We supply motion units to builders of pressing, clamping and feeding machines, who bolt them into their own products.
Many of them are replacing hydraulic cylinders, so we need a servo electric cylinder (a linear actuator with a pushing rod), 400 a year.

1. Thrust: 7.85 kN (800 kgf), push and pull, over 200 mm of stroke at 100 mm/s.
2. Supply: it runs from the servo drive in the customer's cabinet, 220 V and 1 kW. Power and feedback cables must unplug.
3. Size with the rod in: at most 800 mm long, 135 mm wide and 160 mm high, connectors included but not the plugs. Mass: at most 16 kg.
4. Mounting: by the front end, on a plate with a 60 mm centring bore and four M8 threads on 97 x 54 mm.
5. Load connection: an M24 x 2 male thread, at least 30 mm of it usable, for the rod eyes and clevises our customers stock.
6. Load: it runs level on a guide of its own, and nothing has to be held with the power off. The rod must not turn, even when nothing is attached, and must carry 8 kg of tooling at its tip.
7. Positioning: it returns to a position within ±0.05 mm.
8. Life: 150 km of travel at full thrust. Greasing must be possible without taking the unit off the machine.
9. Surroundings: machine halls with dust and splashes, IP54.
10. Setting up: it survives being run against either end of its travel at 10 mm/s.
11. Switches: customers may add their own 24 V magnetic position switches, made for 4 mm C-slots, at any point of the stroke. They go in from outside, with nothing dismantled.
12. Cost: at most €1,200 to make, complete with motor but without the drive and cables.

Processes and suppliers are open.

The designer's answer:

**What 785 W out of 1,000 W demands**

1. **Load cases.** Full thrust at full speed is 7,850 N × 0.1 m/s = 785 W, so the drive train may lose only a fifth of the motor's 1 kW. I set the drive's torque limit at 12 kN of thrust and size the load path for that, both ways.

2. **Ball screw.** A trapezoidal screw at some 40% efficiency would need about 2 kW. A planetary roller screw has the efficiency, but would take too much of the €1,200. A rolled ball screw, 20 mm with 10 mm lead, runs at 600 rpm for 100 mm/s.

3. **Two starts in the nut.** With Ca of 25 kN, life is (25/7.85)³ = 32 million turns, or 320 km. One start would carry about 14 kN and last (14/7.85)³ = 5.7 million turns, 57 km, which fails the 150 km. Oversize balls take out the nut's play.

4. **Motor and 5:1 gearbox.** A 1 kW, 3,000 rpm motor gives 3.18 N m. Directly on the screw that makes only 3.18 × 2π/0.01 × 0.9 = 1.8 kN. Through 5:1, at an estimated 84% overall, it makes 3.18 × 5 × 2π/0.01 × 0.84 = 8.4 kN, and 3,000 rpm gives exactly 100 mm/s. The thrust margin is 7%.

**Fitting it into 135 x 160 mm**

5. **Everything on one axis.** A motor beside the cylinder saves length, but 75 mm of barrel plus 102 mm of motor is 177 mm, over both limits. In line, the unit is 712 mm long, 120 mm wide and 142.5 mm high over the sockets.

**Keeping thrust out of the gearbox**

6. **A thrust bearing pair of its own.** The gearbox's small ball bearings aren't made for 7.85 kN along the shaft. Two sealed 7303 B bearings stand back to back, so each takes one direction. With C = 16 kN and P = 0.57 × 7.85 = 4.5 kN, they last (16/4.5)³ = 45 million turns, 450 km.

7. **The way back to the machine.** Pull goes into the bearing block's shoulder, push into a threaded retainer. Four M8 screws at each end of the barrel carry 12,000/4/36.6 = 82 MPa on top of their preload. The flange is 25 mm thick. Its mounting holes lie 20 mm outside the barrel's screws, so bending at its bored centre is 6,000 × 20/(32 × 25²/6) = 36 MPa.

8. **Jaw coupling.** It carries 14 N m at full thrust and 21 N m at 12 kN, against a rating of 45. One hub seats on the locknut, the other on the gearbox shaft's shoulder, and 1 mm of end play at the spider keeps thrust off the gearbox.

**A round rod that must not turn**

9. **Key inside the barrel.** A splined or square rod can't use a plain round wiper, and an outside guide adds width. A steel key 250 mm long lies under the barrel's top wall, and a bronze block in the piston slides on it. At 12 kN the side force is 21 N m/0.027 m = 780 N, or 780/(24 × 5.2) = 6.3 MPa on the bronze.

10. **Rod and piston.** The rod is a 40 x 30 mm steel tube, so the screw can run up inside it. The piston surrounds the nut's body, which saves the length of stacking them. An acetal sleeve centres the screw's free tip in the rod.

11. **Tooling weight.** With the rod out, the tip is 292 mm ahead of the bush's middle and the rear guide ring 55 mm behind it. Eight kilograms load the bush with 78 × 347/55 = 490 N, a mean of 0.6 MPa over 40 x 20 mm; the tilted rod bears harder at the bush's front edge.

**Switches, grease and the last millimetres**

12. **Extruded barrel.** A round tube with tie rods needs separate switch rails and has no flat seat for the key screws. One aluminium profile gives two slots on each side, corner metal for the M8 threads and a wall that a magnet works through. At 112 m a year a die pays, where milling slots into every barrel would not.

13. **Greasing with the rod in.** The nut's nipple then stands over the breather's hole underneath, and the last key screw's hole opens over a grease groove in the guide block. The thrust bearings are greased for life.

14. **End stops.** A rubber buffer stands 5 mm past each end of the stroke, and metal meets after it has given 2 mm. At full speed the drive's position limits must end the travel.

**Making 400 a year**

- Barrel: sawn from its extrusion; running bore and both spigot seats bored in one chucking; anodised.
- Flange, bearing block, coupling housing, motor adapter: 6061-T6, milled, the block also turned. On the flange, housing and adapter, the fits that must line up are cut in one set-up. None of these pieces is cast.
- Rod: 42CrMo4 tube, turned, ground, hard chromed. Rod end: C45, turned and milled.
- Piston: 7075-T6, turned and milled. Guide block: phosphor bronze, milled.
- Key: bright C45 bar with ground flanks. Retainer, spacer, tip stop and tip sleeve: turned.
- Bought: ball screw, motor with encoder, gearbox, coupling, bearings, locknut, bush, guide rings, magnet strip, seals, buffers, grease nipple, breather, parallel key, washers and screws.

**Cables**

- Power and earth enter a four-pole socket on the motor; encoder and winding thermistor share a ten-pole socket on the rear cap. No cable enters the barrel.

**Assembly**

1. Screw the grease nipple into the ball nut and the piston onto it; add guide block, magnet strip, guide rings, tip sleeve and tip stop.
2. Fit the bearings, retainer, lock screw and rear buffer to the block.
3. Push the screw through the bearings; add the spacer and tighten the locknut against the tip stop's flats.
4. Screw on the rod and rod end. 80 N m between the rod end's flats and the nut's tightens both joints without gripping the chrome.
5. Fit the screw's coupling hub, loose. Slide the keyed barrel over the piston and bolt on the block, then the front flange with its bush and wiper.
6. With liquid sealant on each face, add the coupling housing, then the gearbox with the second hub and the spider on its shaft; clamp the screw's hub through the hole underneath and plug it.
7. Add the adapter and motor, their faces sealed in the same way; tighten the shaft clamp through the side hole and plug it. A motor change reverses this step alone, and includes cleaning and resealing the motor's face.

**Check against the brief**

1. Thrust, stroke, speed: 8.4 kN calculated, 200 mm, 100 mm/s. Efficiency is an estimate and the margin is thin: to be tested.
2. Supply: met, 220 V, 1 kW, two plug sockets.
3. Size: met, 712 x 120 x 142.5 mm. Mass: met by estimate, 14 kg.
4. Mounting: met, 59.96 mm pilot and four 9 mm holes on 97 x 54 mm.
5. Load thread: met, M24 x 2 with 33 mm of full thread.
6. Rod held from turning: met, as the guide block runs from 40 to 270 mm behind the flange's face and the key reaches from 32 to 282 mm. Tooling: the bush's mean pressure is low, but play tilts the rod onto the bush's edge and lets the extended tip drop about 0.04/20 × 292 = 0.6 mm; wear is to be tested. The screw doesn't lock itself, so a hanging load needs a motor with a brake.
7. Positioning: ±0.02 mm estimated, to be tested.
8. Life: screw and thrust bearings together reach about 200 km; gearbox and sliding parts are to be tested. Greasing in place: met, but the nut's nipple needs access from below.
9. IP54: to be tested. The barrel has O-rings and a wiper, but breathes through a porous plug underneath, which must keep splashes out while the moving rod draws air in. The four joints behind it, from the bearing block to the motor, have only flat faces and registers, which splashes could creep through, so they are put together with liquid sealant. They must pass the test before release.
10. Running into the ends: to be tested at 10 mm/s. The buffers aren't made for full speed.
11. Switches: the slots run the barrel's full length and have 3.1 mm mouths, so switches up to 2.9 mm wide drop in from outside with nothing dismantled. The customers' types must be checked against that width; switching is to be tested.
12. Cost: not costed; prices for 400 a year must be added up against the €1,200 before release. The ball screw, the standard motor and gearbox, the extrusion and doing without casting tools serve it.

One more weak spot: when the rod pulls, the piston's 3.5 mm front web bends, on top of the bending that the joint's 80 N m has already put into it. It must be proved at 12 kN and, against fatigue, by 375,000 pulls of 7.85 kN: the 150 km in double strokes of 400 mm. Shorter strokes bring more pulls, so the buyer has still to name the shortest.

design.py (build123d, millimetres) builds the pieces and their assembly, and ends with product, the parts list, where each made piece names the folder of its shop programs. Its other words: bodies: what moves as one, the first standing still; joins: how the copies of a body hold; joints: a tree, each at 0 in the pose drawn; couples: gears, screws, belts and cables; cables: drawn only; order: each copy with the way it comes from, and how far; show: about six seconds of the product at work; stands: false if it is held, hung or bolted down; mounted: what a wall, door or bench holds; in_place: wound, tied or threaded where it sits; yearly: how many are made in a year; spec: the ratings, loads, sizes and flows of such a product; drives: what moves each axis; tools: tool points with their payload; unit: two parts of one bought reducer or screw; tolerances: datums, sizes and fits that matter, by piece. Part 1 of 3:

FILE: design.py
"""In-line servo electric cylinder, size 75: 7.85 kN, 200 mm of stroke, 100 mm/s.

Pieces on the axis are built along their own z, which points to the motor; their y is up and their x the far side.
"""

import math

from build123d import *


# ---------------------------------------------------------------- ratings
THRUST, RATED_THRUST, PEAK_THRUST = 7850, 8400, 12000
STROKE, SPARE, CRUSH = 200, 5, 2  # a buffer stands SPARE past each end, and metal meets when it has given CRUSH
LEAD, MOTOR_RPM, MOTOR_TORQUE = 10, 3000, 3.18

# ---------------------------------------------------------------- shared
SLIP = 0.04  # play of a spigot, off its diameter
LEAD_IN, BREAK = 0.5, 0.4
DRILL_ANGLE = 140
LIP_GRIP = 0.7  # a free lip stands this far inside its shaft
SEAL_PRESS = 0.2  # a seal's case is this much over its seat
PITCH = {3: 0.5, 4: 0.7, 5: 0.8, 6: 1, 8: 1.25, 10: 1.5, 12: 1.75}
CLEAR = {3: 3.4, 4: 4.5, 5: 5.5, 6: 6.6, 8: 9}
CORE = {5: 4.2, 6: 5, 8: 6.8, 10: 8.5, 12: 10.2}
CAP_HEAD = {3: (5.5, 3, 2.5), 4: (7, 4, 3), 5: (8.5, 5, 4), 6: (10, 6, 5), 8: (13, 8, 6)}  # ISO 4762: across, high, key
FINE, RELIEF_W, RELIEF_DROP = 1.5, 3, 2.3  # pitch of the large threads, and their reliefs

# ---------------------------------------------------------------- barrel
SIDE, BARREL_L, BORE = 75, 280, 63
FACE_HALF, SHOULDER_R, VALLEY, VALLEY_R = 23, 3, 31, 0.6
SLOT_AT, SLOT_MOUTH, SLOT_LIP, SLOT_W, SLOT_DEEP, SLOT_R, EDGE_R = 14, 3.1, 1.2, 4.4, 4.8, 1.5, 0.4  # 4 mm C-slots: switches 2.9 wide drop in from outside
TIE, TIE_M, TIE_TAP = 57, 8, 22  # square of the corner threads
BOSS_RIBS = [(75, 7, 2), (45, 6, 0.8), (30, 7.2, 0.8), (15, 6.1, 0.8)]  # angle off the diagonal, distance from the thread, radius
BOSS_CREST = (7.2, 0.8)
SEAT_D, SEAT_DEEP, FUNNEL_L = 66, 6, 3  # the funnel at the rear closes the guide strips as they go in
KEYWAY_W, KEYWAY_TOP = 10.2, 32.3
KEY_M, KEY_SCREW_L, KEY_SCREW_FIRST, KEY_SCREW_STEP, KEY_SCREW_COUNT = 5, 12, 37, 50, 5
BREATHER_M, BREATHER_PITCH = 10, 1  # underneath; with the rod in, the ball nut's grease nipple stands over its hole
BREATHER_L = 5  # flush in the wall
ORING_BORE, ORING_CORD, ORING_GROOVE_D, ORING_GROOVE_W, ORING_LAND = 63, 1.5, 63.6, 2, 1.5

# ---------------------------------------------------------------- front flange
FLANGE_W, FLANGE_H, FLANGE_T, FLANGE_CORNER = 120, 87, 25, 1
MOUNT_W, MOUNT_H, MOUNT_M = 97, 54, 8
PILOT_D, PILOT_L = 60, 4
FLANGE_CBORE_D, FLANGE_CBORE_DEEP, FLANGE_SCREW_L = 19, 10, 35
WASHER_D, WASHER_BORE, WASHER_T = 16, 8.4, 1.6  # ISO 7089 M8
RACK_D, RACK_DEEP, RACK_APART, RACK_AT = 2, 2, 82, 16  # two blind holes in the top edge
SPIGOT_L = 5
WIPER_D, WIPER_T, WIPER_LIP = 48, 4, 3
THROAT_D = 42
BUSH_D, BUSH_L, BUSH_AT, BUSH_PRESS = 48, 20, 1, 0.05
BUSH_CLOSES = 0.05  # the press takes this off its bore
WELL_D, FRONT_BUFFER_BORE, FRONT_BUFFER_T = 55, 47, 8  # the spigot's face round the well is the front metal stop
BUFFER_PLAY = 0.2

# ---------------------------------------------------------------- rod and rod end
ROD_D, ROD_PLAY, ROD_BORE, ROD_OUT = 40, 0.08, 30, 31  # the play leaves room for 0.02 of chrome
ROD_M, ROD_PILOT_D, ROD_PILOT_DEEP, ROD_THREAD_DEEP, ROD_CORE_DEEP = 33, 34, 5, 21, 25  # both ends alike
NIPPLE_PILOT_L = 3.5
STUD_M, STUD_PITCH, STUD_L = 24, 2, 38  # ISO 261 M24 x 2, for a rod eye or a clevis
STUD_RELIEF_D, STUD_RELIEF_W, STUD_CHAMFER = 21, 3.5, 1.5
COLLAR_D, COLLAR_L, COLLAR_AF = 39, 12, 36
END_NIPPLE_L, END_POCKET_D, END_POCKET_DEEP = 17, 24, 14

# ---------------------------------------------------------------- piston, key and guide block
PISTON_D, PISTON_L, NOSE_D = 62, 44, 54
ROD_SEAT_D, ROD_SEAT_L, ROD_SEAT_CHAMFER = 42, 6, 1.5  # passes inside the front buffer
PISTON_NIPPLE_L, PISTON_BORE, PISTON_WALL = 20, 22, 3.5
STRIP_AT, STRIP_W, STRIP_GROOVE_D, STRIP_D = (12, 34), 8, 59.8, 62.8
MAGNET_AT, MAGNET_W, MAGNET_GROOVE_D, MAGNET_D = 24, 6, 56, 61.6
BAND_PLAY = 0.2
VENT_D, VENT_AT = 3, 9
NUT_M, NUT_SCREW_L, NUT_TAP, NUT_DRILL = 6, 25, 17, 21
CHANNEL_W, CHANNEL_FLOOR = 12, 23.5
SHOE_W, SHOE_L, SHOE_H, SHOE_R, SHOE_AT, SHOE_FLOOR, SHOE_WEB = 18, 30, 8, 3.5, 12, 21.5, 2.5
GREASE_W, GREASE_L, GREASE_DEEP = 3, 13, 0.5
KEY_W, KEY_PLAY, KEY_H, KEY_L, KEY_AT, KEY_LEAD_IN = 10, 0.06, 8, 250, 7, 1

# ---------------------------------------------------------------- two-start ball screw 20 x 10 with a DIN 69051 form B nut
SCREW_D, STARTS, BALL_D, BALL_CIRCLE, BALL_TURNS, BALLS_A_TURN = 20, 2, 3.5, 20.7, 3.7, 18  # turns in each start; Ca 25 kN, over three times the thrust
NUT_D, NUT_L, NUT_FLANGE_D, NUT_FLANGE_T, NUT_AF, NUT_PCD, NUT_BORE = 36, 50, 58, 10, 44, 47, 21
NUT_CAP_D, NUT_CAP_L, NUT_WIPER_D, DEFLECTOR_W, DEFLECTOR_L = 34, 7, 28, 5, 11
NUT_HOLE_ANGLES = (-45, 0, 45, 135, 180, 225)
NUT_PORT_M, NUT_PORT_DEEP, NUT_DUCT_D = 6, 7, 3  # in the flange's lower flat
GREASER_AF, GREASER_H, GREASER_L, GREASER_CUP_D, GREASER_BORE = 7, 3, 5, 5, 2  # DIN 3405 A
TRACK_AT, TRACK_TURNS, TRACK_START = 0.5, 29, 30  # at both metal stops the tip sleeve stays clear of the rod's nipples
TIP_D, TIP_L, TIP_M, TIP_RELIEF_D, TIP_RELIEF_W = 14, 7, 10, 7.7, 2
SLEEVE_D, SLEEVE_END_PLAY, SLEEVE_PLAY, SLEEVE_VENT_D, SLEEVE_VENT_PCD = 29.7, 0.3, 0.1, 3, 23
STOP_D, STOP_L, STOP_AF = 20, 12, 17
JOURNAL_D, JOURNAL_PITCH, DRIVE_D, DRIVE_L = 17, 1, 15, 17
ABUTMENT_D, ABUTMENT_L = 23, 4
DRIVE_KEY, DRIVE_KEY_SINK = (5, 5, 14), 3  # DIN 6885 A

# ---------------------------------------------------------------- bearing block
BLOCK_L, BLOCK_R = 45, 5
THRUST_BEARING = (17, 47, 14)  # 7303 B, sealed and greased for life; C 16 kN, which outlasts the ball nut
THRUST_AT = -8  # from the barrel's end, like the places below
BLOCK_NOSE_D = 62  # its face is the rear metal stop
REAR_BUFFER_D, REAR_BUFFER_BORE, REAR_BUFFER_T = 36, 26, 6
BULGE_D, BULGE_DEEP, HEAD_POCKET_D = 41, 3, 12  # room for the squeezed buffer and for the heads of the nut's screws
BLOCK_THROAT_D, RING_RELIEF_D, RING_RELIEF_DEEP = 25, 40, 0.5
RETAINER_M, RETAINER_L, RETAINER_NOSE_D, RETAINER_NOSE_L, RETAINER_BORE = 50, 8, 46, 1, 31  # the locknut stands proud of it, and keeps the turning hub off
PIN_HOLE_D, PIN_HOLE_DEEP, PIN_HOLE_PCD = 3, 3, 42  # for a face spanner
LOCK_M, LOCK_L, LOCK_AT = 5, 12, 25  # the set screw that locks the retainer, underneath
BLOCK_THREAD_END, BLOCK_ROOM_D = 29, 51
REGISTER_D, REGISTER_L, REGISTER_DEEP = 56, 3, 3.5  # for the coupling housing
BLOCK_CBORE_D, BLOCK_CBORE_DEEP, BLOCK_SCREW_L = 14, 15, 50
JOIN_M, JOIN_W, JOIN_H, JOIN_TAP, JOIN_DRILL = 5, 58, 32, 12, 15  # screws between the two blocks
HUB_PLUG_M, HUB_PLUG_L, HUB_PLUG_TAP = 8, 8, 12  # underneath
SPACER_D, SPACER_BORE, SPACER_L = 25, 17.1, 2
LOCKNUT_D, LOCKNUT_L, LOCKNUT_PCD = 29, 7, 23

# ---------------------------------------------------------------- coupling and its housing
HOUSING_L, HOUSING_R = 33, 7
JOIN_CBORE_D, JOIN_CBORE_DEEP, JOIN_SCREW_L = 9.5, 8, 35
HUB_D, HUB_L, JAW_GAP, JAW_L, JAW_ROOT_D, JAW_ANGLE = 48, 15, 14, 13, 27, 30
HUB_CLAMP_AT, HUB_CLAMP_OFF, HUB_CLAMP_SEAT, HUB_M, CLAMP_L, SLIT = 7.5, 15.5, 4, 6, 16, 1.2
SPIDER_BORE, SPIDER_PLAY = 20, 1

# ---------------------------------------------------------------- planetary gearbox, size 60
GEAR_SIDE, GEAR_L, GEAR_FLANGE_T, GEAR_FLANGE_CORNER, GEAR_CORNER = 65, 45, 9, 5, 10
GEAR_END_D = 72  # its rear corners are turned back to this at 45 degrees
GEAR_PCD, GEAR_M, GEAR_SCREW_L, GEAR_TAP, GEAR_DRILL, SCALLOP_R, SCALLOP_OUT = 70, 5, 20, 13, 16, 6, 1
GEAR_PILOT_D, GEAR_PILOT_L = 50, 3
OUT_D, OUT_L, OUT_KEY, OUT_KEY_SINK, OUT_KEY_AT = 16, 30, (5, 5, 14), 3, -19  # DIN 6885 A
OUT_BEARING, OUT_BEARING_AT, OUT_SEAL, OUT_LAND_D = (20, 37, 9), (4, 15), (20, 37, 5), 32  # 6904, one each side of a land
OUT_CLIP, SUN_CLIP, NECK_CLIP = (19, 25, 1.2), (23.9, 30, 1.2), (38, 44.5, 1.75)  # DIN 471 20 and 25, DIN 472 42: inside, outside, thick
CLIP_PLAY, CLIP_GAP = 0.1, 4
MODULE, SUN_TEETH, PLANET_TEETH, BACKLASH = 0.7, 18, 27, 0.06
CARRIER_D, CARRIER_AT, CARRIER_END, PLANET_AT, PLANET_W, GEAR_PLAY = 46, 25, 45.5, 30, 12, 0.3
RUNNING_GAP = 1  # between the carrier and what stands still
PLANET_PIN_D, PLANET_BORE, NEEDLES = 7, 10, 12
NECK_D, NECK_L, NECK_BLEND_R = 64, 19, 3
NECK_SPIGOT_D, NECK_SPIGOT_L, NECK_PILOT_D, NECK_PILOT_L, NECK_PCD, NECK_M, NECK_SCREW_L = 54, 2, 44, 3, 55, 5, 16
NECK_HOLE_OFF, NECK_TAP, NECK_SCALLOP_R = 22.5, 13, 4.75
CASE_M, CASE_PCD, CASE_SCREW_L, CASE_SCREW_SUNK = 3, 57.5, 20, 5
IN_BEARING, IN_BEARING_AT, IN_SEAL = (25, 42, 9), 51, (28, 38, 5)  # 6905
SUN_JOURNAL_AT = 47.5
CLAMP_RING_D, CLAMP_RING_L, CLAMP_RING_SEAT, CLAMP_M = 42, 13, 3.5, 5

# ---------------------------------------------------------------- motor adapter
ADAPTER_SIDE, ADAPTER_L, ADAPTER_CORNER, ADAPTER_BEVEL = 104, 34, 11, 2
ACCESS_M, ACCESS_AT, ACCESS_UP, ACCESS_PLUG_L, ACCESS_SUNK = 12, 13.5, 15, 10, 1
ACCESS_TAP = 14  # stops short of the room, so the plug seats where the thread runs out
ADAPTER_FLOOR, ADAPTER_ROOM_D, ADAPTER_PILOT_DEEP, MOTOR_TAP, MOTOR_DRILL = 6, 72, 4, 18, 23

# ---------------------------------------------------------------- servo motor, 100 frame
MOTOR_SIDE, MOTOR_CORNER, MOTOR_FLANGE_T, MOTOR_FACE_HALF, NOTCH_R, MOTOR_BEVEL = 102, 8, 10, 33, 6, 1.5
MOTOR_PCD, MOTOR_M, MOTOR_SCREW_L, MOTOR_PILOT_D, MOTOR_PILOT_L, SHAFT_D, SHAFT_OUT = 115, 8, 25, 95, 3, 19, 35
FRAME_AT, FRAME_L, REAR_SHIELD_L = 16, 91, 7
GROOVES_AT, GROOVE_W, GROOVE_DEEP, CHANNEL_R, CHANNEL_AT = (18.5, 23, 27.5), 3, 3, 11.5, 59  # top and underside lack the innermost groove
STATOR_D, STATOR_BORE, STACK_AT, STACK_L, STATOR_SLOTS, TOOTH_W, YOKE, TOOTH_SHOE = 84, 50, 32, 50, 12, 6, 6, 2
COIL_OVER, COIL_W, COIL_DEEP = 11, 12.5, 8
THERMISTOR_L, THERMISTOR_T, THERMISTOR_UP, SENSOR_WAY_D, SENSOR_WAY_UP = 10, 2, 29, 2, 24.5
ROTOR_D, MAGNET_T, POLES, POLE_ANGLE, ROTOR_SHAFT_D = 49, 3, 10, 30, 24
FRONT_BEARING, FRONT_BEARING_AT, REAR_BEARING, REAR_BEARING_AT, SHAFT_SEAL = (20, 47, 14), 4, (17, 40, 12), 100, (20, 32, 5)  # 6204, 6203
MOTOR_TIE_M, MOTOR_TIE_W, MOTOR_TIE_H, MOTOR_TIE_L = 4, 52, 80, 100
LABEL_W, LABEL_L, LABEL_T, LABEL_AT = 38, 22, 0.3, 58
BOX_AT, BOX_H, BOX_TAPER, BOX_FOOT_W, BOX_FOOT_L, BOX_FOOT_T, BOX_SCREW_W, BOX_SCREW_L = 87, 20, 1, 46, 35, 2.5, 40, 28
BOX_ROOM, LEAD_HOLE_D, EARTH_OFF = 22, 13.5, 7
SOCKET_SIDE, SOCKET_T, SOCKET_R, SOCKET_D, SOCKET_H, SOCKET_HOLES = 33, 2.5, 3.5, 24, 17, 26  # WS24 flange sockets, M24 x 1.5: 4 poles of 25 A, 10 poles of 10 A
SOCKET_BORE, SOCKET_TAIL_D, SOCKET_TAIL_L, INSERT_D, INSERT_SEAT, INSERT_TOP = 21, 21, 4, 19, 3, 5
POWER_PIN_D, POWER_PIN_PCD, SIGNAL_PIN_D, SIGNAL_PITCH, SIGNAL_ROW, PIN_UP, PIN_DOWN = 2.5, 9, 1.5, 3.8, 3.3, 14, 5
CAP_D, CAP_L, CAP_R, CAP_FOOT_D, CAP_FOOT_T, CAP_PCD, CAP_SOCKET_AT, CAP_TOP = 58, 36, 4, 76, 4, 68, 20, 38
CAP_WALL, ENCODER_D, ENCODER_L, ENCODER_SHAFT_D, DISC_D, DISC_AT, BOARD_T = 2.5, 46, 12, 8, 36, 7, 1.6
HEADER_W, HEADER_T, HEADER_TOP = 14, 15, 13
PAN_M, PAN_L, PAN_HEAD = 3, 8, (5.6, 2.4)  # ISO 7045

# ---------------------------------------------------------------- places along the axis, from the flange's face
AXIS_H = ADAPTER_SIDE / 2
BARREL_X = FLANGE_T
BLOCK_X = BARREL_X + BARREL_L
HOUSING_X = BLOCK_X + BLOCK_L
GEAR_X = HOUSING_X + HOUSING_L
ADAPTER_X = GEAR_X + GEAR_L + NECK_L
MOTOR_X = ADAPTER_X + ADAPTER_L
WELL_AT = BUSH_AT + BUSH_L
PISTON_X = WELL_AT + FRONT_BUFFER_T + SPARE + STROKE - ROD_SEAT_L
NOSE_L = FLANGE_T + SPIGOT_L + CRUSH + SPARE + STROKE - PISTON_X
NUT_X = PISTON_X + PISTON_L + NUT_FLANGE_T - NUT_L
NUT_PORT_AT = NUT_L - NUT_FLANGE_T / 2
BREATHER_AT = NUT_X + NUT_PORT_AT - BARREL_X
SHOE_X = PISTON_X + SHOE_AT + SHOE_L / 2
ROD_L = ROD_OUT + PISTON_X
BLOCK_NOSE_AT = NUT_X + NUT_L + SPARE + CRUSH - BLOCK_X
REAR_BUFFER_AT = BLOCK_NOSE_AT + REAR_BUFFER_T - CRUSH
THRUST_X = BLOCK_X + THRUST_AT
RETAINER_AT = THRUST_AT + 2 * THRUST_BEARING[2]
LOCKNUT_X = BLOCK_X + RETAINER_AT + SPACER_L
DRIVE_X = LOCKNUT_X + LOCKNUT_L
HUB_X = DRIVE_X
HUB_PLUG_AT = HUB_X + HUB_CLAMP_AT - BLOCK_X
REAR_SHIELD_AT = FRAME_AT + FRAME_L
CAP_X = MOTOR_X + REAR_SHIELD_AT + REAR_SHIELD_L
RING_TEETH = SUN_TEETH + 2 * PLANET_TEETH
RATIO = 1 + RING_TEETH / SUN_TEETH
ORBIT = MODULE * (SUN_TEETH + PLANET_TEETH) / 2
CLAMP_RING_AT = ADAPTER_X + ACCESS_AT - CLAMP_RING_L / 2 - GEAR_X
KEY_SCREWS_AT = [KEY_SCREW_FIRST + k * KEY_SCREW_STEP for k in range(KEY_SCREW_COUNT)]
GREASE_AT = BARREL_X + KEY_SCREWS_AT[-1] - SHOE_X


# ================================================================ helpers
def polar(r, angle):
    return r * math.cos(math.radians(angle)), r * math.sin(math.radians(angle))


def circle_of(pcd, count, first=0):
    return [polar(pcd / 2, first + 360 * k / count) for k in range(count)]


def corners(w, h):
    return [(w / 2, h / 2), (-w / 2, h / 2), (-w / 2, -h / 2), (w / 2, -h / 2)]


def chamfered_square(side, corner):
    a, b = side / 2, side / 2 - corner
    return [(a, -b), (a, b), (b, a), (-b, a), (-a, b), (-a, -b), (-b, -a), (b, -a)]


def half_section(*outline):
    """The sketch of a turned shape, from its (diameter, z) corners."""
    with BuildSketch(Plane.XZ) as sketch:
        with BuildLine():
            Polyline(*[(d / 2, z) for d, z in outline], close=True)
        make_face()
    return sketch.sketch


def room(*outline):
    """The sketch of what a boring bar takes out, from the (diameter, z) corners of its wall."""
    return half_section((0, outline[0][1]), *outline, (0, outline[-1][1]))


def disc(d, z0, z1, at=((0, 0),), mode=Mode.ADD):
    with Locations(*[(x, y, (z0 + z1) / 2) for x, y in at]):
        Cylinder(d / 2, abs(z1 - z0), mode=mode)


def bore(d, z0, z1, at=((0, 0),)):
    disc(d, z0, z1, at, Mode.SUBTRACT)


def drilled(d, depth, places):
    """Blind holes that end in the drill's point; each place's z points out of the metal."""
    point = d / 2 / math.tan(math.radians(DRILL_ANGLE / 2))
    with BuildPart(mode=Mode.PRIVATE) as hole:
        revolve(half_section((0, 0), (d, 0), (d, -depth), (0, -depth - point)), Axis.Z)
    for place in places:
        add(place * hole.part, mode=Mode.SUBTRACT)


def tapped(m, thread, depth, z, at):
    """Blind threads, down from the face at z."""
    bore(m, z - thread, z, at)
    drilled(CORE[m], depth, [Pos(x, y, z) for x, y in at])


def cross_hole(d, start, way, length):
    with Locations(Plane(start, z_dir=way)):
        Cylinder(d / 2, length, align=(Align.CENTER, Align.CENTER, Align.MIN), mode=Mode.SUBTRACT)


def hex_socket(af, z, depth):
    with BuildSketch(Plane.XY.offset(z)) as key:
        RegularPolygon(af / 2, 6, major_radius=False)
    extrude(key.sketch, -depth, mode=Mode.SUBTRACT)


def corner_arcs(points):
    """The first, middle and last point of the arc at each (x, y, radius) corner of a profile."""
    arcs = []
    for before, (x, y, radius), after in zip(points[-1:] + points, points, points[1:] + points[:1]):
        corner = Vector(x, y)
        back, on = (Vector(*before[:2]) - corner).normalized(), (Vector(*after[:2]) - corner).normalized()
        half = math.radians(back.get_angle(on)) / 2
        leg, sag = radius / math.tan(half), radius / math.sin(half) - radius
        arcs.append((corner + back * leg, corner + (back + on).normalized() * sag, corner + on * leg))
    return arcs


def rounded_outline(points):
    """The sketch of a profile, from its (x, y, radius) corners."""
    arcs = corner_arcs(points)
    edges = [edge for last, arc in zip(arcs[-1:] + arcs, arcs) for edge in (Edge.make_line(last[2], arc[0]), Edge.make_three_point_arc(*arc))]
    with BuildSketch() as sketch:
        add(Face(Wire(edges)))
    return sketch.sketch


def tooth_outline(teeth, z, addendum=1, dedendum=1.25, thinner=BACKLASH / 2):
    """The sketch of a 20 degree involute gear with a tooth on +x."""
    pitch, pressure = MODULE * teeth / 2, math.radians(20)
    base, tip, root = pitch * math.cos(pressure), pitch + addendum * MODULE, pitch - dedendum * MODULE

    def half(r):
        roll = math.acos(min(base / r, 1))
        return math.degrees((math.pi * MODULE / 2 - thinner) / (2 * pitch) + math.tan(pressure) - pressure - math.tan(roll) + roll)

    start = max(base, root)
    flank, edges = (start, pitch, tip), []
    for k in range(teeth):
        middle, following = 360 * k / teeth, 360 * (k + 1) / teeth
        gap = [polar(root, middle + half(start)), polar(root, following - half(start))]
        if start > root:
            gap = [polar(start, middle + half(start)), *gap, polar(start, following - half(start))]
        edges.append(Edge.make_three_point_arc(*[polar(r, middle - half(r)) for r in flank]))
        edges.append(Edge.make_line(polar(tip, middle - half(tip)), polar(tip, middle + half(tip))))
        edges.append(Edge.make_three_point_arc(*[polar(r, middle + half(r)) for r in flank[::-1]]))
        edges += [Edge.make_line(a, b) for a, b in zip(gap, gap[1:])]
    with BuildSketch(Plane.XY.offset(z)) as sketch:
        add(Face(Wire(edges)))
    return sketch.sketch


TIES = corners(TIE, TIE)
MOUNTS = corners(MOUNT_W, MOUNT_H)
JOINS = corners(JOIN_W, JOIN_H)
NUT_HOLES = [polar(NUT_PCD / 2, a) for a in NUT_HOLE_ANGLES]
GEAR_HOLES = circle_of(GEAR_PCD, 4, 45)
NECK_HOLES = [polar(NECK_PCD / 2, a + NECK_HOLE_OFF * side) for a in (90, 270) for side in (-1, 1)]
CASE_HOLES = circle_of(CASE_PCD, 4)
MOTOR_HOLES = circle_of(MOTOR_PCD, 4, 45)
MOTOR_TIES = corners(MOTOR_TIE_W, MOTOR_TIE_H)
CAP_HOLES = circle_of(CAP_PCD, 4, 30)[::2] + circle_of(CAP_PCD, 4, -30)[::2]
SOCKET_SCREWS = corners(SOCKET_HOLES, SOCKET_HOLES)
BOX_SCREWS = corners(BOX_SCREW_W, BOX_SCREW_L)
POWER_PINS = circle_of(POWER_PIN_PCD, 4, 45)
SIGNAL_PINS = [((k - (count - 1) / 2) * SIGNAL_PITCH, y) for y, count in ((SIGNAL_ROW, 3), (0, 4), (-SIGNAL_ROW, 3)) for k in range(count)]
THERMISTOR_PINS, ENCODER_PINS = SIGNAL_PINS[0:3:2], SIGNAL_PINS[3:9]
SLEEVE_VENTS = circle_of(SLEEVE_VENT_PCD, 3, 90)
PIN_HOLES = circle_of(PIN_HOLE_PCD, 4, 45)
RACK_HOLES = (-RACK_APART / 2, RACK_APART / 2)
PLANET_ANGLES = (90, 210, 330)


# ================================================================ made pieces
def barrel_outline():
    """The extrusion's corners with their radii: on each side two switch slots, at each corner a ribbed boss."""
    top, lip, floor = SIDE / 2, SIDE / 2 - SLOT_LIP, SIDE / 2 - SLOT_DEEP
    slot_side = [(SLOT_MOUTH / 2, top, EDGE_R), (SLOT_MOUTH / 2, lip, EDGE_R), (SLOT_W / 2, lip - (SLOT_W - SLOT_MOUTH) / 2, EDGE_R), (SLOT_W / 2, floor, SLOT_R)]
    eighth = [(SLOT_AT - x, y, r) for x, y, r in slot_side] + [(SLOT_AT + x, y, r) for x, y, r in slot_side[::-1]]
    eighth += [(FACE_HALF, top, SHOULDER_R), (FACE_HALF, VALLEY, VALLEY_R)]
    eighth += [(*(TIE / 2 + v for v in polar(out, 45 + angle)), r) for angle, out, r in BOSS_RIBS]
    crest = (*(TIE / 2 + v for v in polar(BOSS_CREST[0], 45)), BOSS_CREST[1])
    quarter = eighth + [crest] + [(y, x, r) for x, y, r in eighth[::-1]]
    return [(c * x + s * y, c * y - s * x, r) for c, s in ((1, 0), (0, 1), (-1, 0), (0, -1)) for x, y, r in quarter][::-1]


BARREL_SEAT = [(SEAT_D + 2 * LEAD_IN, 0), (SEAT_D, LEAD_IN), (SEAT_D, SEAT_DEEP), (BORE + 2 * LEAD_IN, SEAT_DEEP), (BORE - 2 * LEAD_IN, SEAT_DEEP + 2 * LEAD_IN)]
BARREL_FUNNEL = [(d, BARREL_L - z) for d, z in [*BARREL_SEAT[:3], (BORE, SEAT_DEEP + FUNNEL_L)]]


def make_barrel():
    with BuildPart() as barrel:
        extrude(rounded_outline(barrel_outline()), BARREL_L, dir=(0, 0, 1))
        bore(BORE, 0, BARREL_L)
        Box(KEYWAY_W, KEYWAY_TOP, BARREL_L, align=(Align.CENTER, Align.MIN, Align.MIN), mode=Mode.SUBTRACT)  # the guide key's bed
        revolve(room(*BARREL_SEAT), Axis.Z, mode=Mode.SUBTRACT)
        revolve(room(*BARREL_FUNNEL), Axis.Z, mode=Mode.SUBTRACT)
        bore(CORE[TIE_M], 0, BARREL_L, TIES)
        bore(TIE_M, 0, TIE_TAP, TIES)
        bore(TIE_M, BARREL_L - TIE_TAP, BARREL_L, TIES)
        with Locations(*[Plane((0, SIDE / 2, z), z_dir=(0, 1, 0)) for z in KEY_SCREWS_AT]):
            Hole(CLEAR[KEY_M] / 2, SIDE / 4)
        cross_hole(BREATHER_M, (0, 0, BREATHER_AT), (0, -1, 0), SIDE)
    return barrel.part


def barrel_spigot(z, way):
    """The corners of a spigot for the barrel, with its O-ring groove, from its root at z."""
    d = SEAT_D - SLIP
    steps = [(d, 0), (d, ORING_LAND), (ORING_GROOVE_D, ORING_LAND), (ORING_GROOVE_D, ORING_LAND + ORING_GROOVE_W), (d, ORING_LAND + ORING_GROOVE_W), (d, SPIGOT_L - LEAD_IN), (d - 2 * LEAD_IN, SPIGOT_L)]
    return [(d, z + way * along) for d, along in steps]


FLANGE_END = FLANGE_T + SPIGOT_L
FLANGE_BORE = [(WELL_D + 2 * LEAD_IN, FLANGE_END), (WELL_D, FLANGE_END - LEAD_IN), (WELL_D, WELL_AT), (BUSH_D + 2 * LEAD_IN, WELL_AT), (BUSH_D, WELL_AT - LEAD_IN), (BUSH_D, BUSH_AT), (THROAT_D, BUSH_AT), (THROAT_D, WIPER_T - PILOT_L)]
WIPER_SEAT = [(WIPER_D + 2 * LEAD_IN, -PILOT_L), (WIPER_D, LEAD_IN - PILOT_L), (WIPER_D, WIPER_T - PILOT_L)]
FLANGE_PILOT = [(PILOT_D - SLIP - 2 * LEAD_IN, -PILOT_L), (PILOT_D - SLIP, LEAD_IN - PILOT_L), (PILOT_D - SLIP, 0)]


def make_front_flange():
    with BuildPart() as flange:
        with BuildSketch():
            RectangleRounded(FLANGE_W, FLANGE_H, FLANGE_CORNER)
        extrude(amount=FLANGE_T)
        chamfer([e for e in flange.edges() if abs(e.center().Z - FLANGE_T / 2) > FLANGE_T / 4], BREAK)
        revolve(room(*FLANGE_PILOT), Axis.Z)
        revolve(room(*barrel_spigot(FLANGE_T, 1)), Axis.Z)
        revolve(room(*FLANGE_BORE), Axis.Z, mode=Mode.SUBTRACT)
        revolve(room(*WIPER_SEAT), Axis.Z, mode=Mode.SUBTRACT)
        bore(CLEAR[MOUNT_M], 0, FLANGE_T, MOUNTS + TIES)
        bore(FLANGE_CBORE_D, 0, FLANGE_CBORE_DEEP, TIES)
        drilled(RACK_D, RACK_DEEP, [Pos(x, FLANGE_H / 2, RACK_AT) * Rot(-90, 0, 0) for x in RACK_HOLES])
    return flange.part


BLOCK_SEAT_END = RETAINER_AT + RETAINER_NOSE_L - RELIEF_W
BLOCK_RELIEF_D = RETAINER_M + LEAD_IN
BLOCK_NOSE = [(BLOCK_NOSE_D - 2 * LEAD_IN, BLOCK_NOSE_AT), (BLOCK_NOSE_D, BLOCK_NOSE_AT + LEAD_IN), (BLOCK_NOSE_D, -SPIGOT_L)]
BUFFER_RECESS = [(BULGE_D, BLOCK_NOSE_AT), (BULGE_D, BLOCK_NOSE_AT + BULGE_DEEP), (REAR_BUFFER_D, BLOCK_NOSE_AT + BULGE_DEEP), (REAR_BUFFER_D, REAR_BUFFER_AT)]
BLOCK_END = BLOCK_L + REGISTER_L
BLOCK_REGISTER = [(REGISTER_D - SLIP - 2 * LEAD_IN, BLOCK_END), (REGISTER_D - SLIP, BLOCK_END - LEAD_IN), (REGISTER_D - SLIP, BLOCK_L)]
BLOCK_SEATS = [
    (THRUST_BEARING[1] + 2 * LEAD_IN, BLOCK_SEAT_END), (THRUST_BEARING[1], BLOCK_SEAT_END - LEAD_IN), (THRUST_BEARING[1], THRUST_AT),
    (RING_RELIEF_D, THRUST_AT), (RING_RELIEF_D, THRUST_AT - RING_RELIEF_DEEP),
    (BLOCK_THROAT_D, THRUST_AT - RING_RELIEF_DEEP), (BLOCK_THROAT_D, BLOCK_NOSE_AT),
]


def square_block(length, radius):
    """The body of either black block."""
    with BuildSketch() as outline:
        RectangleRounded(SIDE, SIDE, radius)
    block = extrude(outline.sketch, length)
    chamfer([e for e in block.edges() if abs(e.center().Z - length / 2) > length / 4], BREAK)


def make_bearing_block():
    with BuildPart() as block:
        square_block(BLOCK_L, BLOCK_R)
        revolve(room(*BLOCK_NOSE, *barrel_spigot(0, -1)[::-1]), Axis.Z)
        revolve(room(*BLOCK_REGISTER), Axis.Z)
        bore(BLOCK_ROOM_D, BLOCK_THREAD_END, BLOCK_END)
        bore(RETAINER_M, BLOCK_SEAT_END, BLOCK_THREAD_END)
        bore(BLOCK_RELIEF_D, BLOCK_SEAT_END, BLOCK_SEAT_END + RELIEF_W)
        revolve(room(*BLOCK_SEATS), Axis.Z, mode=Mode.SUBTRACT)
        revolve(room(*BUFFER_RECESS), Axis.Z, mode=Mode.SUBTRACT)
        bore(HEAD_POCKET_D, BLOCK_NOSE_AT, REAR_BUFFER_AT, NUT_HOLES)
        bore(CLEAR[TIE_M], 0, BLOCK_L, TIES)
        bore(BLOCK_CBORE_D, BLOCK_L - BLOCK_CBORE_DEEP, BLOCK_L, TIES)
        tapped(JOIN_M, JOIN_TAP, JOIN_DRILL, BLOCK_L, JOINS)
        cross_hole(CORE[HUB_PLUG_M], (HUB_CLAMP_OFF, 0, HUB_PLUG_AT), (0, -1, 0), SIDE)
        cross_hole(HUB_PLUG_M, (HUB_CLAMP_OFF, HUB_PLUG_TAP - SIDE / 2, HUB_PLUG_AT), (0, -1, 0), HUB_PLUG_TAP)
        cross_hole(LOCK_M, (0, 0, LOCK_AT), (0, -1, 0), SIDE)
    return block.part


def make_coupling_housing():
    with BuildPart() as housing:
        square_block(HOUSING_L, HOUSING_R)
        revolve(room((REGISTER_D + 2 * LEAD_IN, 0), (REGISTER_D, LEAD_IN), (REGISTER_D, REGISTER_DEEP), (GEAR_PILOT_D, REGISTER_DEEP),
                     (GEAR_PILOT_D, HOUSING_L - LEAD_IN), (GEAR_PILOT_D + 2 * LEAD_IN, HOUSING_L)), Axis.Z, mode=Mode.SUBTRACT)
        bore(CLEAR[JOIN_M], 0, HOUSING_L, JOINS)
        bore(JOIN_CBORE_D, HOUSING_L - JOIN_CBORE_DEEP, HOUSING_L, JOINS)
        tapped(GEAR_M, GEAR_TAP, GEAR_DRILL, HOUSING_L, GEAR_HOLES)
    return housing.part


ADAPTER_CORNER_R = (ADAPTER_SIDE - ADAPTER_CORNER) / math.sqrt(2)


def make_motor_adapter():
    with BuildPart() as adapter:
        with BuildSketch():
            Polygon(*chamfered_square(ADAPTER_SIDE, ADAPTER_CORNER), align=None)
        extrude(amount=ADAPTER_L)
        chamfer(adapter.edges().filter_by(Axis.Z, reverse=True), BREAK)
        with PolarLocations(ADAPTER_CORNER_R, 4, 45):  # the bevel at the front of each corner
            Box(ADAPTER_BEVEL * math.sqrt(2), ADAPTER_SIDE / 2, ADAPTER_BEVEL * math.sqrt(2), rotation=(0, 45, 0), mode=Mode.SUBTRACT)
        step = ADAPTER_L - ADAPTER_PILOT_DEEP
        revolve(room((NECK_PILOT_D + 2 * LEAD_IN, 0), (NECK_PILOT_D, LEAD_IN), (NECK_PILOT_D, ADAPTER_FLOOR), (ADAPTER_ROOM_D, ADAPTER_FLOOR), (ADAPTER_ROOM_D, step),
                     (MOTOR_PILOT_D, step), (MOTOR_PILOT_D, ADAPTER_L - LEAD_IN), (MOTOR_PILOT_D + 2 * LEAD_IN, ADAPTER_L)), Axis.Z, mode=Mode.SUBTRACT)
        bore(CLEAR[NECK_M], 0, ADAPTER_FLOOR, NECK_HOLES)
        tapped(MOTOR_M, MOTOR_TAP, MOTOR_DRILL, ADAPTER_L, MOTOR_HOLES)
        cross_hole(CORE[ACCESS_M], (0, ACCESS_UP, ACCESS_AT), (-1, 0, 0), ADAPTER_SIDE)
        cross_hole(ACCESS_M, (-ADAPTER_SIDE / 2, ACCESS_UP, ACCESS_AT), (1, 0, 0), ACCESS_TAP)
    return adapter.part


ROD_CORE_D = ROD_M - FINE
ROD_MOUTH = [(ROD_PILOT_D + 2 * LEAD_IN, 0), (ROD_PILOT_D, LEAD_IN), (ROD_PILOT_D, ROD_PILOT_DEEP)]


def make_rod():
    with BuildPart() as rod:
        disc(ROD_D - ROD_PLAY, 0, ROD_L)
        chamfer(rod.edges().filter_by(GeomType.CIRCLE), LEAD_IN)
        bore(ROD_BORE, 0, ROD_L)
        socket = [*ROD_MOUTH, (ROD_M, ROD_PILOT_DEEP), (ROD_M, ROD_THREAD_DEEP), (ROD_CORE_D, ROD_THREAD_DEEP), (ROD_CORE_D, ROD_CORE_DEEP)]
        revolve(room(*socket), Axis.Z, mode=Mode.SUBTRACT)
        revolve(room(*[(d, ROD_L - z) for d, z in socket]), Axis.Z, mode=Mode.SUBTRACT)
    return rod.part


def nipple(length):
    """The corners of a threaded nipple for the rod, from its shoulder at 0 to its end."""
    pilot, relief, d = NIPPLE_PILOT_L, NIPPLE_PILOT_L + RELIEF_W, ROD_PILOT_D - SLIP
    return [(d, 0), (d, pilot), (ROD_M - RELIEF_DROP, pilot), (ROD_M - RELIEF_DROP, relief), (ROD_M, relief), (ROD_M, length - 1), (ROD_M - 2, length)]


def nipple_blank(length):
    """The same before its relief is cut."""
    corners = nipple(length)
    return [*corners[:2], (ROD_M, NIPPLE_PILOT_L), *corners[-2:]]


def make_rod_end():
    """Goes into the rod with thread locker; its pocket clears the screw's tip when the rod is in."""
    with BuildPart() as end:
        tip, neck = -COLLAR_L - STUD_L, -COLLAR_L - STUD_RELIEF_W
        revolve(room((STUD_M - 2 * STUD_CHAMFER, tip), (STUD_M, tip + STUD_CHAMFER), (STUD_M, neck), (STUD_RELIEF_D, neck), (STUD_RELIEF_D, -COLLAR_L),
                     (COLLAR_D - 2 * LEAD_IN, -COLLAR_L), (COLLAR_D, LEAD_IN - COLLAR_L), (COLLAR_D, 0), *nipple(END_NIPPLE_L)), Axis.Z)
        bore(END_POCKET_D, END_NIPPLE_L - END_POCKET_DEEP, END_NIPPLE_L)
        with Locations((0, COLLAR_AF, -COLLAR_L / 2), (0, -COLLAR_AF, -COLLAR_L / 2)):
            Box(COLLAR_D, COLLAR_AF, COLLAR_L, mode=Mode.SUBTRACT)
    return end.part


PISTON_GROOVES = [(STRIP_GROOVE_D, z, STRIP_W) for z in STRIP_AT] + [(MAGNET_GROOVE_D, MAGNET_AT, MAGNET_W)]
PISTON_BODY = [
    (ROD_SEAT_D - 2 * ROD_SEAT_CHAMFER, 0), (ROD_SEAT_D, ROD_SEAT_CHAMFER), (ROD_SEAT_D, ROD_SEAT_L),
    (NOSE_D - 2 * LEAD_IN, ROD_SEAT_L), (NOSE_D, ROD_SEAT_L + LEAD_IN), (NOSE_D, NOSE_L),
    (PISTON_D - 2 * LEAD_IN, NOSE_L), (PISTON_D, NOSE_L + LEAD_IN), (PISTON_D, PISTON_L - LEAD_IN), (PISTON_D - 2 * LEAD_IN, PISTON_L),
]
PISTON_INSIDE = [(NUT_D + 2 * LEAD_IN, PISTON_L), (NUT_D, PISTON_L - LEAD_IN), (NUT_D, PISTON_WALL), (PISTON_BORE, PISTON_WALL), (PISTON_BORE, -PISTON_NIPPLE_L)]


def make_piston():
    """Surrounds the ball nut and screws into the rod; a hole in the key's channel lets the air in the rod out."""
    with BuildPart() as piston:
        revolve(room(*[(d, -z) for d, z in nipple(PISTON_NIPPLE_L)[::-1]], *PISTON_BODY), Axis.Z)
        revolve(room(*PISTON_INSIDE), Axis.Z, mode=Mode.SUBTRACT)
        for d, z, w in PISTON_GROOVES:
            revolve(half_section((d, z), (BORE, z), (BORE, z + w), (d, z + w)), Axis.Z, mode=Mode.SUBTRACT)
        with Locations((0, CHANNEL_FLOOR, 0)):
            Box(CHANNEL_W, PISTON_D, PISTON_L, align=(Align.CENTER, Align.MIN, Align.MIN), mode=Mode.SUBTRACT)
        with BuildSketch(Plane.XZ.offset(-SHOE_FLOOR)):
            with Locations((0, SHOE_AT + SHOE_L / 2)):
                RectangleRounded(SHOE_W, SHOE_L, SHOE_R)
        extrude(amount=-PISTON_D, mode=Mode.SUBTRACT)
        tapped(NUT_M, NUT_TAP, NUT_DRILL, PISTON_L, NUT_HOLES)
        cross_hole(VENT_D, (0, 0, VENT_AT), (0, 1, 0), PISTON_D)
    return piston.part


def make_guide_block():
    """With the rod in, the last key screw's hole opens into one of its grease grooves, which feed both flanks."""
    with BuildPart() as block:
        with BuildSketch():
            RectangleRounded(SHOE_L - SLIP, SHOE_W - SLIP, SHOE_R)
        extrude(amount=SHOE_H)
        chamfer(block.edges().group_by(Axis.Z)[0], BREAK)
        with Locations((0, 0, SHOE_WEB)):
            Box(SHOE_L, KEY_W, SHOE_H, align=(Align.CENTER, Align.CENTER, Align.MIN), mode=Mode.SUBTRACT)
        with BuildSketch(Plane.XY.offset(SHOE_WEB - GREASE_DEEP)):
            with Locations((GREASE_AT, 0), (-GREASE_AT, 0)):
                SlotOverall(GREASE_L, GREASE_W, rotation=90)
        extrude(amount=SHOE_H, mode=Mode.SUBTRACT)
    return block.part


KEY_HOLES = [(z - KEY_AT, 0) for z in KEY_SCREWS_AT]


def make_guide_key():
    with BuildPart() as key:
        Box(KEY_L, KEY_W - KEY_PLAY, KEY_H, align=(Align.MIN, Align.CENTER, Align.MIN))
        chamfer(key.edges().filter_by(Axis.Z), KEY_LEAD_IN)
        bore(KEY_M, 0, KEY_H, KEY_HOLES)
    return key.part


SLEEVE_L = TIP_L - SLEEVE_END_PLAY


def make_tip_sleeve():
    with BuildPart() as sleeve:
        disc(SLEEVE_D, 0, SLEEVE_L)
        chamfer(sleeve.edges().filter_by(GeomType.CIRCLE), LEAD_IN)
        bore(TIP_D, 0, SLEEVE_L)
        bore(SLEEVE_VENT_D, 0, SLEEVE_L, SLEEVE_VENTS)
    return sleeve.part


def make_tip_stop():
    """Seats on the screw's shoulder with thread locker, and leaves the sleeve free to turn."""
    with BuildPart() as stop:
        disc(STOP_D, 0, STOP_L)
        chamfer(stop.edges().filter_by(GeomType.CIRCLE), LEAD_IN)
        bore(TIP_M, 0, STOP_L)
        with Locations((0, STOP_AF, 0), (0, -STOP_AF, 0)):
            Box(STOP_D, STOP_AF, STOP_L, mode=Mode.SUBTRACT)
    return stop.part


def make_spacer():
    with BuildPart() as spacer:
        disc(SPACER_D, 0, SPACER_L)
        bore(SPACER_BORE, 0, SPACER_L)
    return spacer.part


RETAINER_OUTSIDE = [(RETAINER_NOSE_D, 0), (RETAINER_NOSE_D, RETAINER_NOSE_L), (RETAINER_M - 2, RETAINER_NOSE_L), (RETAINER_M, RETAINER_NOSE_L + 1), (RETAINER_M, RETAINER_L - 1), (RETAINER_M - 2, RETAINER_L)]


def make_retainer():
    with BuildPart() as retainer:
        revolve(room(*RETAINER_OUTSIDE), Axis.Z)
        bore(RETAINER_BORE, 0, RETAINER_L)
        drilled(PIN_HOLE_D, PIN_HOLE_DEEP, [Pos(x, y, RETAINER_L) for x, y in PIN_HOLES])
    return retainer.part


# ================================================================ standard parts
def make_cap_screw(m, length):
    head, high, af = CAP_HEAD[m]
    tip = min(0.12 * m, 0.6)
    with BuildPart() as screw:
        revolve(room((m - 2 * tip, -length), (m, tip - length), (m, 0), (head, 0), (head, 0.9 * high), (head - 0.18 * high, high)), Axis.Z)
        hex_socket(af, high, 0.55 * high)
    return screw.part


def make_button_screw():
    with BuildPart() as screw:  # ISO 7380 M6
        revolve(room((4.8, -NUT_SCREW_L), (NUT_M, 0.6 - NUT_SCREW_L), (NUT_M, 0), (10.5, 0), (10.5, 0.5), (9.5, 1.3), (7.5, 2.4), (4.8, 3.3)), Axis.Z)
        hex_socket(4, 3.3, 2)
    return screw.part


def make_pan_screw():
    head, high = PAN_HEAD
    with BuildPart() as screw:
        disc(head, 0, high)
        fillet(screw.edges().group_by(Axis.Z)[-1], high / 2)
        disc(PAN_M, -PAN_L, 0)
        with Locations((0, 0, high)), PolarLocations(0, 2, angular_range=180):
            Box(PAN_M, 0.7, high, mode=Mode.SUBTRACT)
    return screw.part


def make_set_screw(m, length):
    with BuildPart() as screw:
        revolve(room((m - 1.2, -length), (m, 0.6 - length), (m, 0)), Axis.Z)
        hex_socket(m / 2, 0, 0.39 * length)
    return screw.part


def make_ring(inside, outside, thick):
    with BuildPart() as ring:
        disc(outside, 0, thick)
        bore(inside, 0, thick)
    return ring.part


def make_o_ring():
    with BuildPart() as ring:
        Torus((ORING_BORE + ORING_CORD) / 2, ORING_CORD / 2)
    return ring.part


def make_lip_seal(d, outside, thick):
    with BuildPart() as seal:
        revolve(half_section((outside, 0), (outside, thick), (outside - 2, thick), (outside - 2, 1), (d + 3, 1), (d + 3, thick - 1), (d, thick - 1), (d - 2 * LIP_GRIP, thick - 1.6), (d + 1, 0)), Axis.Z)
    return seal.part


def make_wiper():
    d = ROD_D - ROD_PLAY
    with BuildPart() as wiper:
        revolve(half_section((WIPER_D + SEAL_PRESS, 0), (WIPER_D + SEAL_PRESS, WIPER_T), (d + 2, WIPER_T), (d + 2, 1), (d, 1 - WIPER_LIP), (d - LIP_GRIP, -WIPER_LIP), (d + 1.5, -WIPER_LIP), (d + 4, 0)), Axis.Z)
    return wiper.part


def make_band(inside, outside, width):
    """A guide strip or the magnet strip, open where the guide block lies. The guide strips are moulded round, and spring shut in their grooves."""
    with BuildPart() as band:
        disc(outside, 0, width - BAND_PLAY)
        bore(inside, 0, width)
        Box(SHOE_W + BAND_PLAY, outside, width, align=(Align.CENTER, Align.MIN, Align.MIN), mode=Mode.SUBTRACT)
    return band.part


def make_rod_bush():
    # Its maker bores it after plugging, so the graphite lies flush with the bronze; drawn as one
    with BuildPart() as bush:
        disc(BUSH_D + BUSH_PRESS, 0, BUSH_L)
        bore(ROD_D + BUSH_CLOSES, 0, BUSH_L)
        chamfer(bush.edges().filter_by(GeomType.CIRCLE), LEAD_IN)
    return bush.part


def make_circlip(inside, outside, thick):
    with BuildPart() as clip:
        disc(outside, 0, thick)
        bore(inside, 0, thick)
        Box(outside, CLIP_GAP, thick, align=(Align.MIN, Align.CENTER, Align.MIN), mode=Mode.SUBTRACT)
    return clip.part


def make_grease_nipple():
    """A funnel nipple, for a grease gun's needle nozzle."""
    with BuildPart() as greaser:
        with BuildSketch():
            RegularPolygon(GREASER_AF / 2, 6, major_radius=False)
        extrude(amount=GREASER_H)
        disc(NUT_PORT_M, -GREASER_L, 0)
        revolve(room((GREASER_CUP_D, GREASER_H), (GREASER_BORE, GREASER_H / 2), (GREASER_BORE, -GREASER_L)), Axis.Z, mode=Mode.SUBTRACT)
    return greaser.part


def make_breather():
    # Porous all through, with a taper thread that seats itself; drawn solid and parallel
    with BuildPart() as breather:
        disc(BREATHER_M, -BREATHER_L, 0)
        hex_socket(BREATHER_M / 2, 0, 0.6 * BREATHER_L)
    return breather.part


def make_parallel_key(width, high, length):
    """Lies along z from 0, and stands from x = 0 toward -x."""
    with BuildPart() as key:
        with BuildSketch(Plane.YZ):
            with Locations((0, length / 2)):
                SlotOverall(length, width, rotation=90)
        extrude(amount=-high)
    return key.part


def race(d, outside, width):
    """Pitch diameter, ball diameter and number of balls of a ball bearing."""
    pitch, ball = (d + outside) / 2, 0.28 * (outside - d)
    return pitch, ball, int(math.pi * pitch / ball / 1.45)

def make_outer_ring(d, outside, width, angular=False):
    """An angular contact ring has no shoulder toward z = 0, and carries a seal on each side."""
    pitch, ball, _ = race(d, outside, width)
    with BuildPart() as ring:
        disc(outside, 0, width)
        chamfer(ring.edges().filter_by(GeomType.CIRCLE), LEAD_IN)
        bore(pitch + 0.7 * ball, 0, width)
        if angular:
            bore(pitch + 0.95 * ball, 0, width / 2)
            for z in (0.5, width - 1.5):
                disc(pitch + ball, z, z + 1)
                bore(pitch - 0.7 * ball + 0.2, z, z + 1)
        with Locations((0, 0, width / 2)):
            Torus(pitch / 2, ball / 2 + 0.03, mode=Mode.SUBTRACT)
    return ring.part


def make_inner_ring(d, outside, width):
    """With its balls and their cage."""
    pitch, ball, count = race(d, outside, width)
    with BuildPart() as ring:
        disc(pitch + 1, width / 2 - 0.5, width / 2 + 0.5)
        bore(pitch - 1, 0, width)
        disc(pitch - 0.7 * ball, 0, width)
        with Locations((0, 0, width / 2)), PolarLocations(pitch / 2, count, 15):
            Sphere(ball / 2)
        bore(d, 0, width)
    return ring.part


def make_locknut():
    with BuildPart() as nut:
        disc(LOCKNUT_D, 0, LOCKNUT_L)
        chamfer(nut.edges().filter_by(GeomType.CIRCLE), LEAD_IN)
        bore(JOURNAL_D, 0, LOCKNUT_L)
        bore(PIN_HOLE_D, LOCKNUT_L - PIN_HOLE_DEEP, LOCKNUT_L, circle_of(LOCKNUT_PCD, 4))
    return nut.part


# ================================================================ ball screw and coupling, bought
TIP_THREAD_AT = -TIP_L - TIP_RELIEF_W
SCREW_SHOULDER = THRUST_X - TRACK_AT
SCREW_THREAD_AT = LOCKNUT_X - SPACER_L - TRACK_AT
SCREW_DRIVE_AT = DRIVE_X - TRACK_AT
DRIVE_KEY_AT = SCREW_DRIVE_AT + 2
START_ANGLES = [TRACK_START + 360 * k / STARTS for k in range(STARTS)]


def make_ball_screw():
    # The bearings' abutment is a hardened collar that the screw's maker shrinks on; drawn as one with the screw
    with BuildPart(mode=Mode.PRIVATE) as track:
        with BuildLine():
            turn = Helix(LEAD, LEAD, BALL_CIRCLE / 2)
        with BuildSketch(Plane.XZ):
            with Locations((BALL_CIRCLE / 2, 0)):
                Circle(BALL_D / 2 + 0.08)
        sweep(path=turn, is_frenet=True)
    with BuildPart() as screw:
        tip, end = -TIP_L - STOP_L, SCREW_DRIVE_AT + DRIVE_L
        revolve(room((TIP_M - 1.5, tip), (TIP_M, tip + 0.75), (TIP_M, TIP_THREAD_AT), (TIP_RELIEF_D, TIP_THREAD_AT), (TIP_RELIEF_D, -TIP_L),
                     (TIP_D - SLEEVE_PLAY, -TIP_L), (TIP_D - SLEEVE_PLAY, 0), (SCREW_D, 0),
                     (SCREW_D, SCREW_SHOULDER - ABUTMENT_L), (ABUTMENT_D, SCREW_SHOULDER - ABUTMENT_L), (ABUTMENT_D, SCREW_SHOULDER),
                     (JOURNAL_D, SCREW_SHOULDER), (JOURNAL_D, SCREW_DRIVE_AT - LEAD_IN), (JOURNAL_D - 2 * LEAD_IN, SCREW_DRIVE_AT), (DRIVE_D, SCREW_DRIVE_AT), (DRIVE_D, end - LEAD_IN), (DRIVE_D - 2 * LEAD_IN, end)), Axis.Z)
        for odd in (0, 1):
            with Locations(*[Pos(0, 0, k * LEAD) * Rot(0, 0, start) for start in START_ANGLES for k in range(-odd, TRACK_TURNS, 2)]):
                add(track.part, mode=Mode.SUBTRACT)
        add(Pos(DRIVE_KEY_SINK - DRIVE_D / 2, 0, DRIVE_KEY_AT) * make_parallel_key(*DRIVE_KEY), mode=Mode.SUBTRACT)
    return screw.part


def make_ball_nut():
    # Each start has a deflector at both ends and a return passage in the wall; only the deflectors' lids are drawn
    # Oversize balls take out the axial play; they are drawn at their nominal size, clear of the track
    with BuildPart() as nut:
        flange, d = NUT_L - NUT_FLANGE_T, NUT_D - SLIP
        with BuildSketch(Plane.XY.offset(flange)):
            Circle(NUT_FLANGE_D / 2)
            Rectangle(NUT_FLANGE_D, NUT_AF, mode=Mode.INTERSECT)
        extrude(amount=NUT_FLANGE_T)
        revolve(room((NUT_CAP_D, 0), (NUT_CAP_D, NUT_CAP_L), (d, NUT_CAP_L + 1), (d, flange)), Axis.Z)
        bore(NUT_BORE, 0, NUT_L)
        bore(CLEAR[NUT_M], flange, NUT_L, NUT_HOLES)
        for z in (0, NUT_L - LEAD_IN):  # the faces of the wipers and the deflectors
            with BuildSketch(Plane.XY.offset(z)):
                Circle(NUT_WIPER_D / 2)
                with PolarLocations(NUT_WIPER_D / 2 - 1, STARTS):
                    RectangleRounded(DEFLECTOR_W, DEFLECTOR_L, 1)
            extrude(amount=LEAD_IN, mode=Mode.SUBTRACT)
        cross_hole(NUT_PORT_M, (0, -NUT_AF / 2, NUT_PORT_AT), (0, 1, 0), NUT_PORT_DEEP)
        cross_hole(NUT_DUCT_D, (0, 0, NUT_PORT_AT), (0, -1, 0), NUT_AF)  # leads the grease to the balls, inside the rear wiper
        first = (NUT_L - BALL_TURNS * LEAD) / 2
        heights = [first + k * LEAD / BALLS_A_TURN for k in range(round(BALL_TURNS * BALLS_A_TURN))]
        with Locations(*[(*polar(BALL_CIRCLE / 2, start + 360 * (NUT_X - TRACK_AT + z) / LEAD), z) for start in START_ANGLES for z in heights]):
            Sphere(BALL_D / 2)
    return nut.part


def jaws(first, count, z, root_d, angle):
    """The sketch of a ring of jaws or lobes."""
    with BuildSketch(Plane.XY.offset(z)) as sketch:
        with PolarLocations(0, count, first):
            Polygon((0, 0), polar(HUB_D, -angle / 2), polar(HUB_D, angle / 2), align=None)
        Circle(HUB_D / 2, mode=Mode.INTERSECT)
        Circle(root_d / 2, mode=Mode.SUBTRACT)
    return sketch.sketch


def clamp_screw_hole(m, off, seat, z, slit_l, side):
    """A slit toward +x, and across it the hole of a clamp screw that goes in from that side of y."""
    with Locations((0, 0, z)):
        Box(HUB_D, SLIT, slit_l, align=(Align.MIN, Align.CENTER, Align.CENTER), mode=Mode.SUBTRACT)
    cross_hole(CAP_HEAD[m][0] + 0.5, (off, side * seat, z), (0, side, 0), HUB_D)
    cross_hole(CLEAR[m], (off, 0, z), (0, side, 0), seat)
    cross_hole(m, (off, 0, z), (0, -side, 0), HUB_D)


def make_hub(d, key, sink):
    with BuildPart() as hub:
        disc(HUB_D, 0, HUB_L)
        bore(d, 0, HUB_L)
        chamfer(hub.edges().group_by(Axis.Z)[0], LEAD_IN)
        Box(d / 2 + key[1] - sink + 0.3, key[0], HUB_L, align=(Align.MAX, Align.CENTER, Align.MIN), mode=Mode.SUBTRACT)
        clamp_screw_hole(HUB_M, HUB_CLAMP_OFF, HUB_CLAMP_SEAT, HUB_CLAMP_AT, 2 * HUB_L, -1)
        extrude(jaws(60, 3, HUB_L, JAW_ROOT_D, JAW_ANGLE), JAW_L)
    return hub.part


def make_spider():
    with BuildPart() as spider:
        extrude(jaws(30, 6, 0, SPIDER_BORE + 2, 60 - JAW_ANGLE), JAW_GAP)
        disc(JAW_ROOT_D - 1, 0, JAW_GAP)
        bore(SPIDER_BORE, 0, JAW_GAP)
    return spider.part


# ================================================================ planetary gearbox, bought
RING_AT, RING_END = PLANET_AT - 1, GEAR_L - NECK_SPIGOT_L
NECK_END = GEAR_L + NECK_L
IN_SEAL_AT = IN_BEARING_AT + IN_BEARING[2] + 1
OUT_SEAT_END = OUT_BEARING_AT[1] + OUT_BEARING[2]
SUN_END = CLAMP_RING_AT + CLAMP_RING_L


def clip_groove(root, face, thick, z):
    """The groove of a circlip that lies ahead of z, from its root to the diameter of the face that it is cut in."""
    revolve(half_section((root, z), (face, z), (face, z - thick - CLIP_PLAY), (root, z - thick - CLIP_PLAY)), Axis.Z, mode=Mode.SUBTRACT)
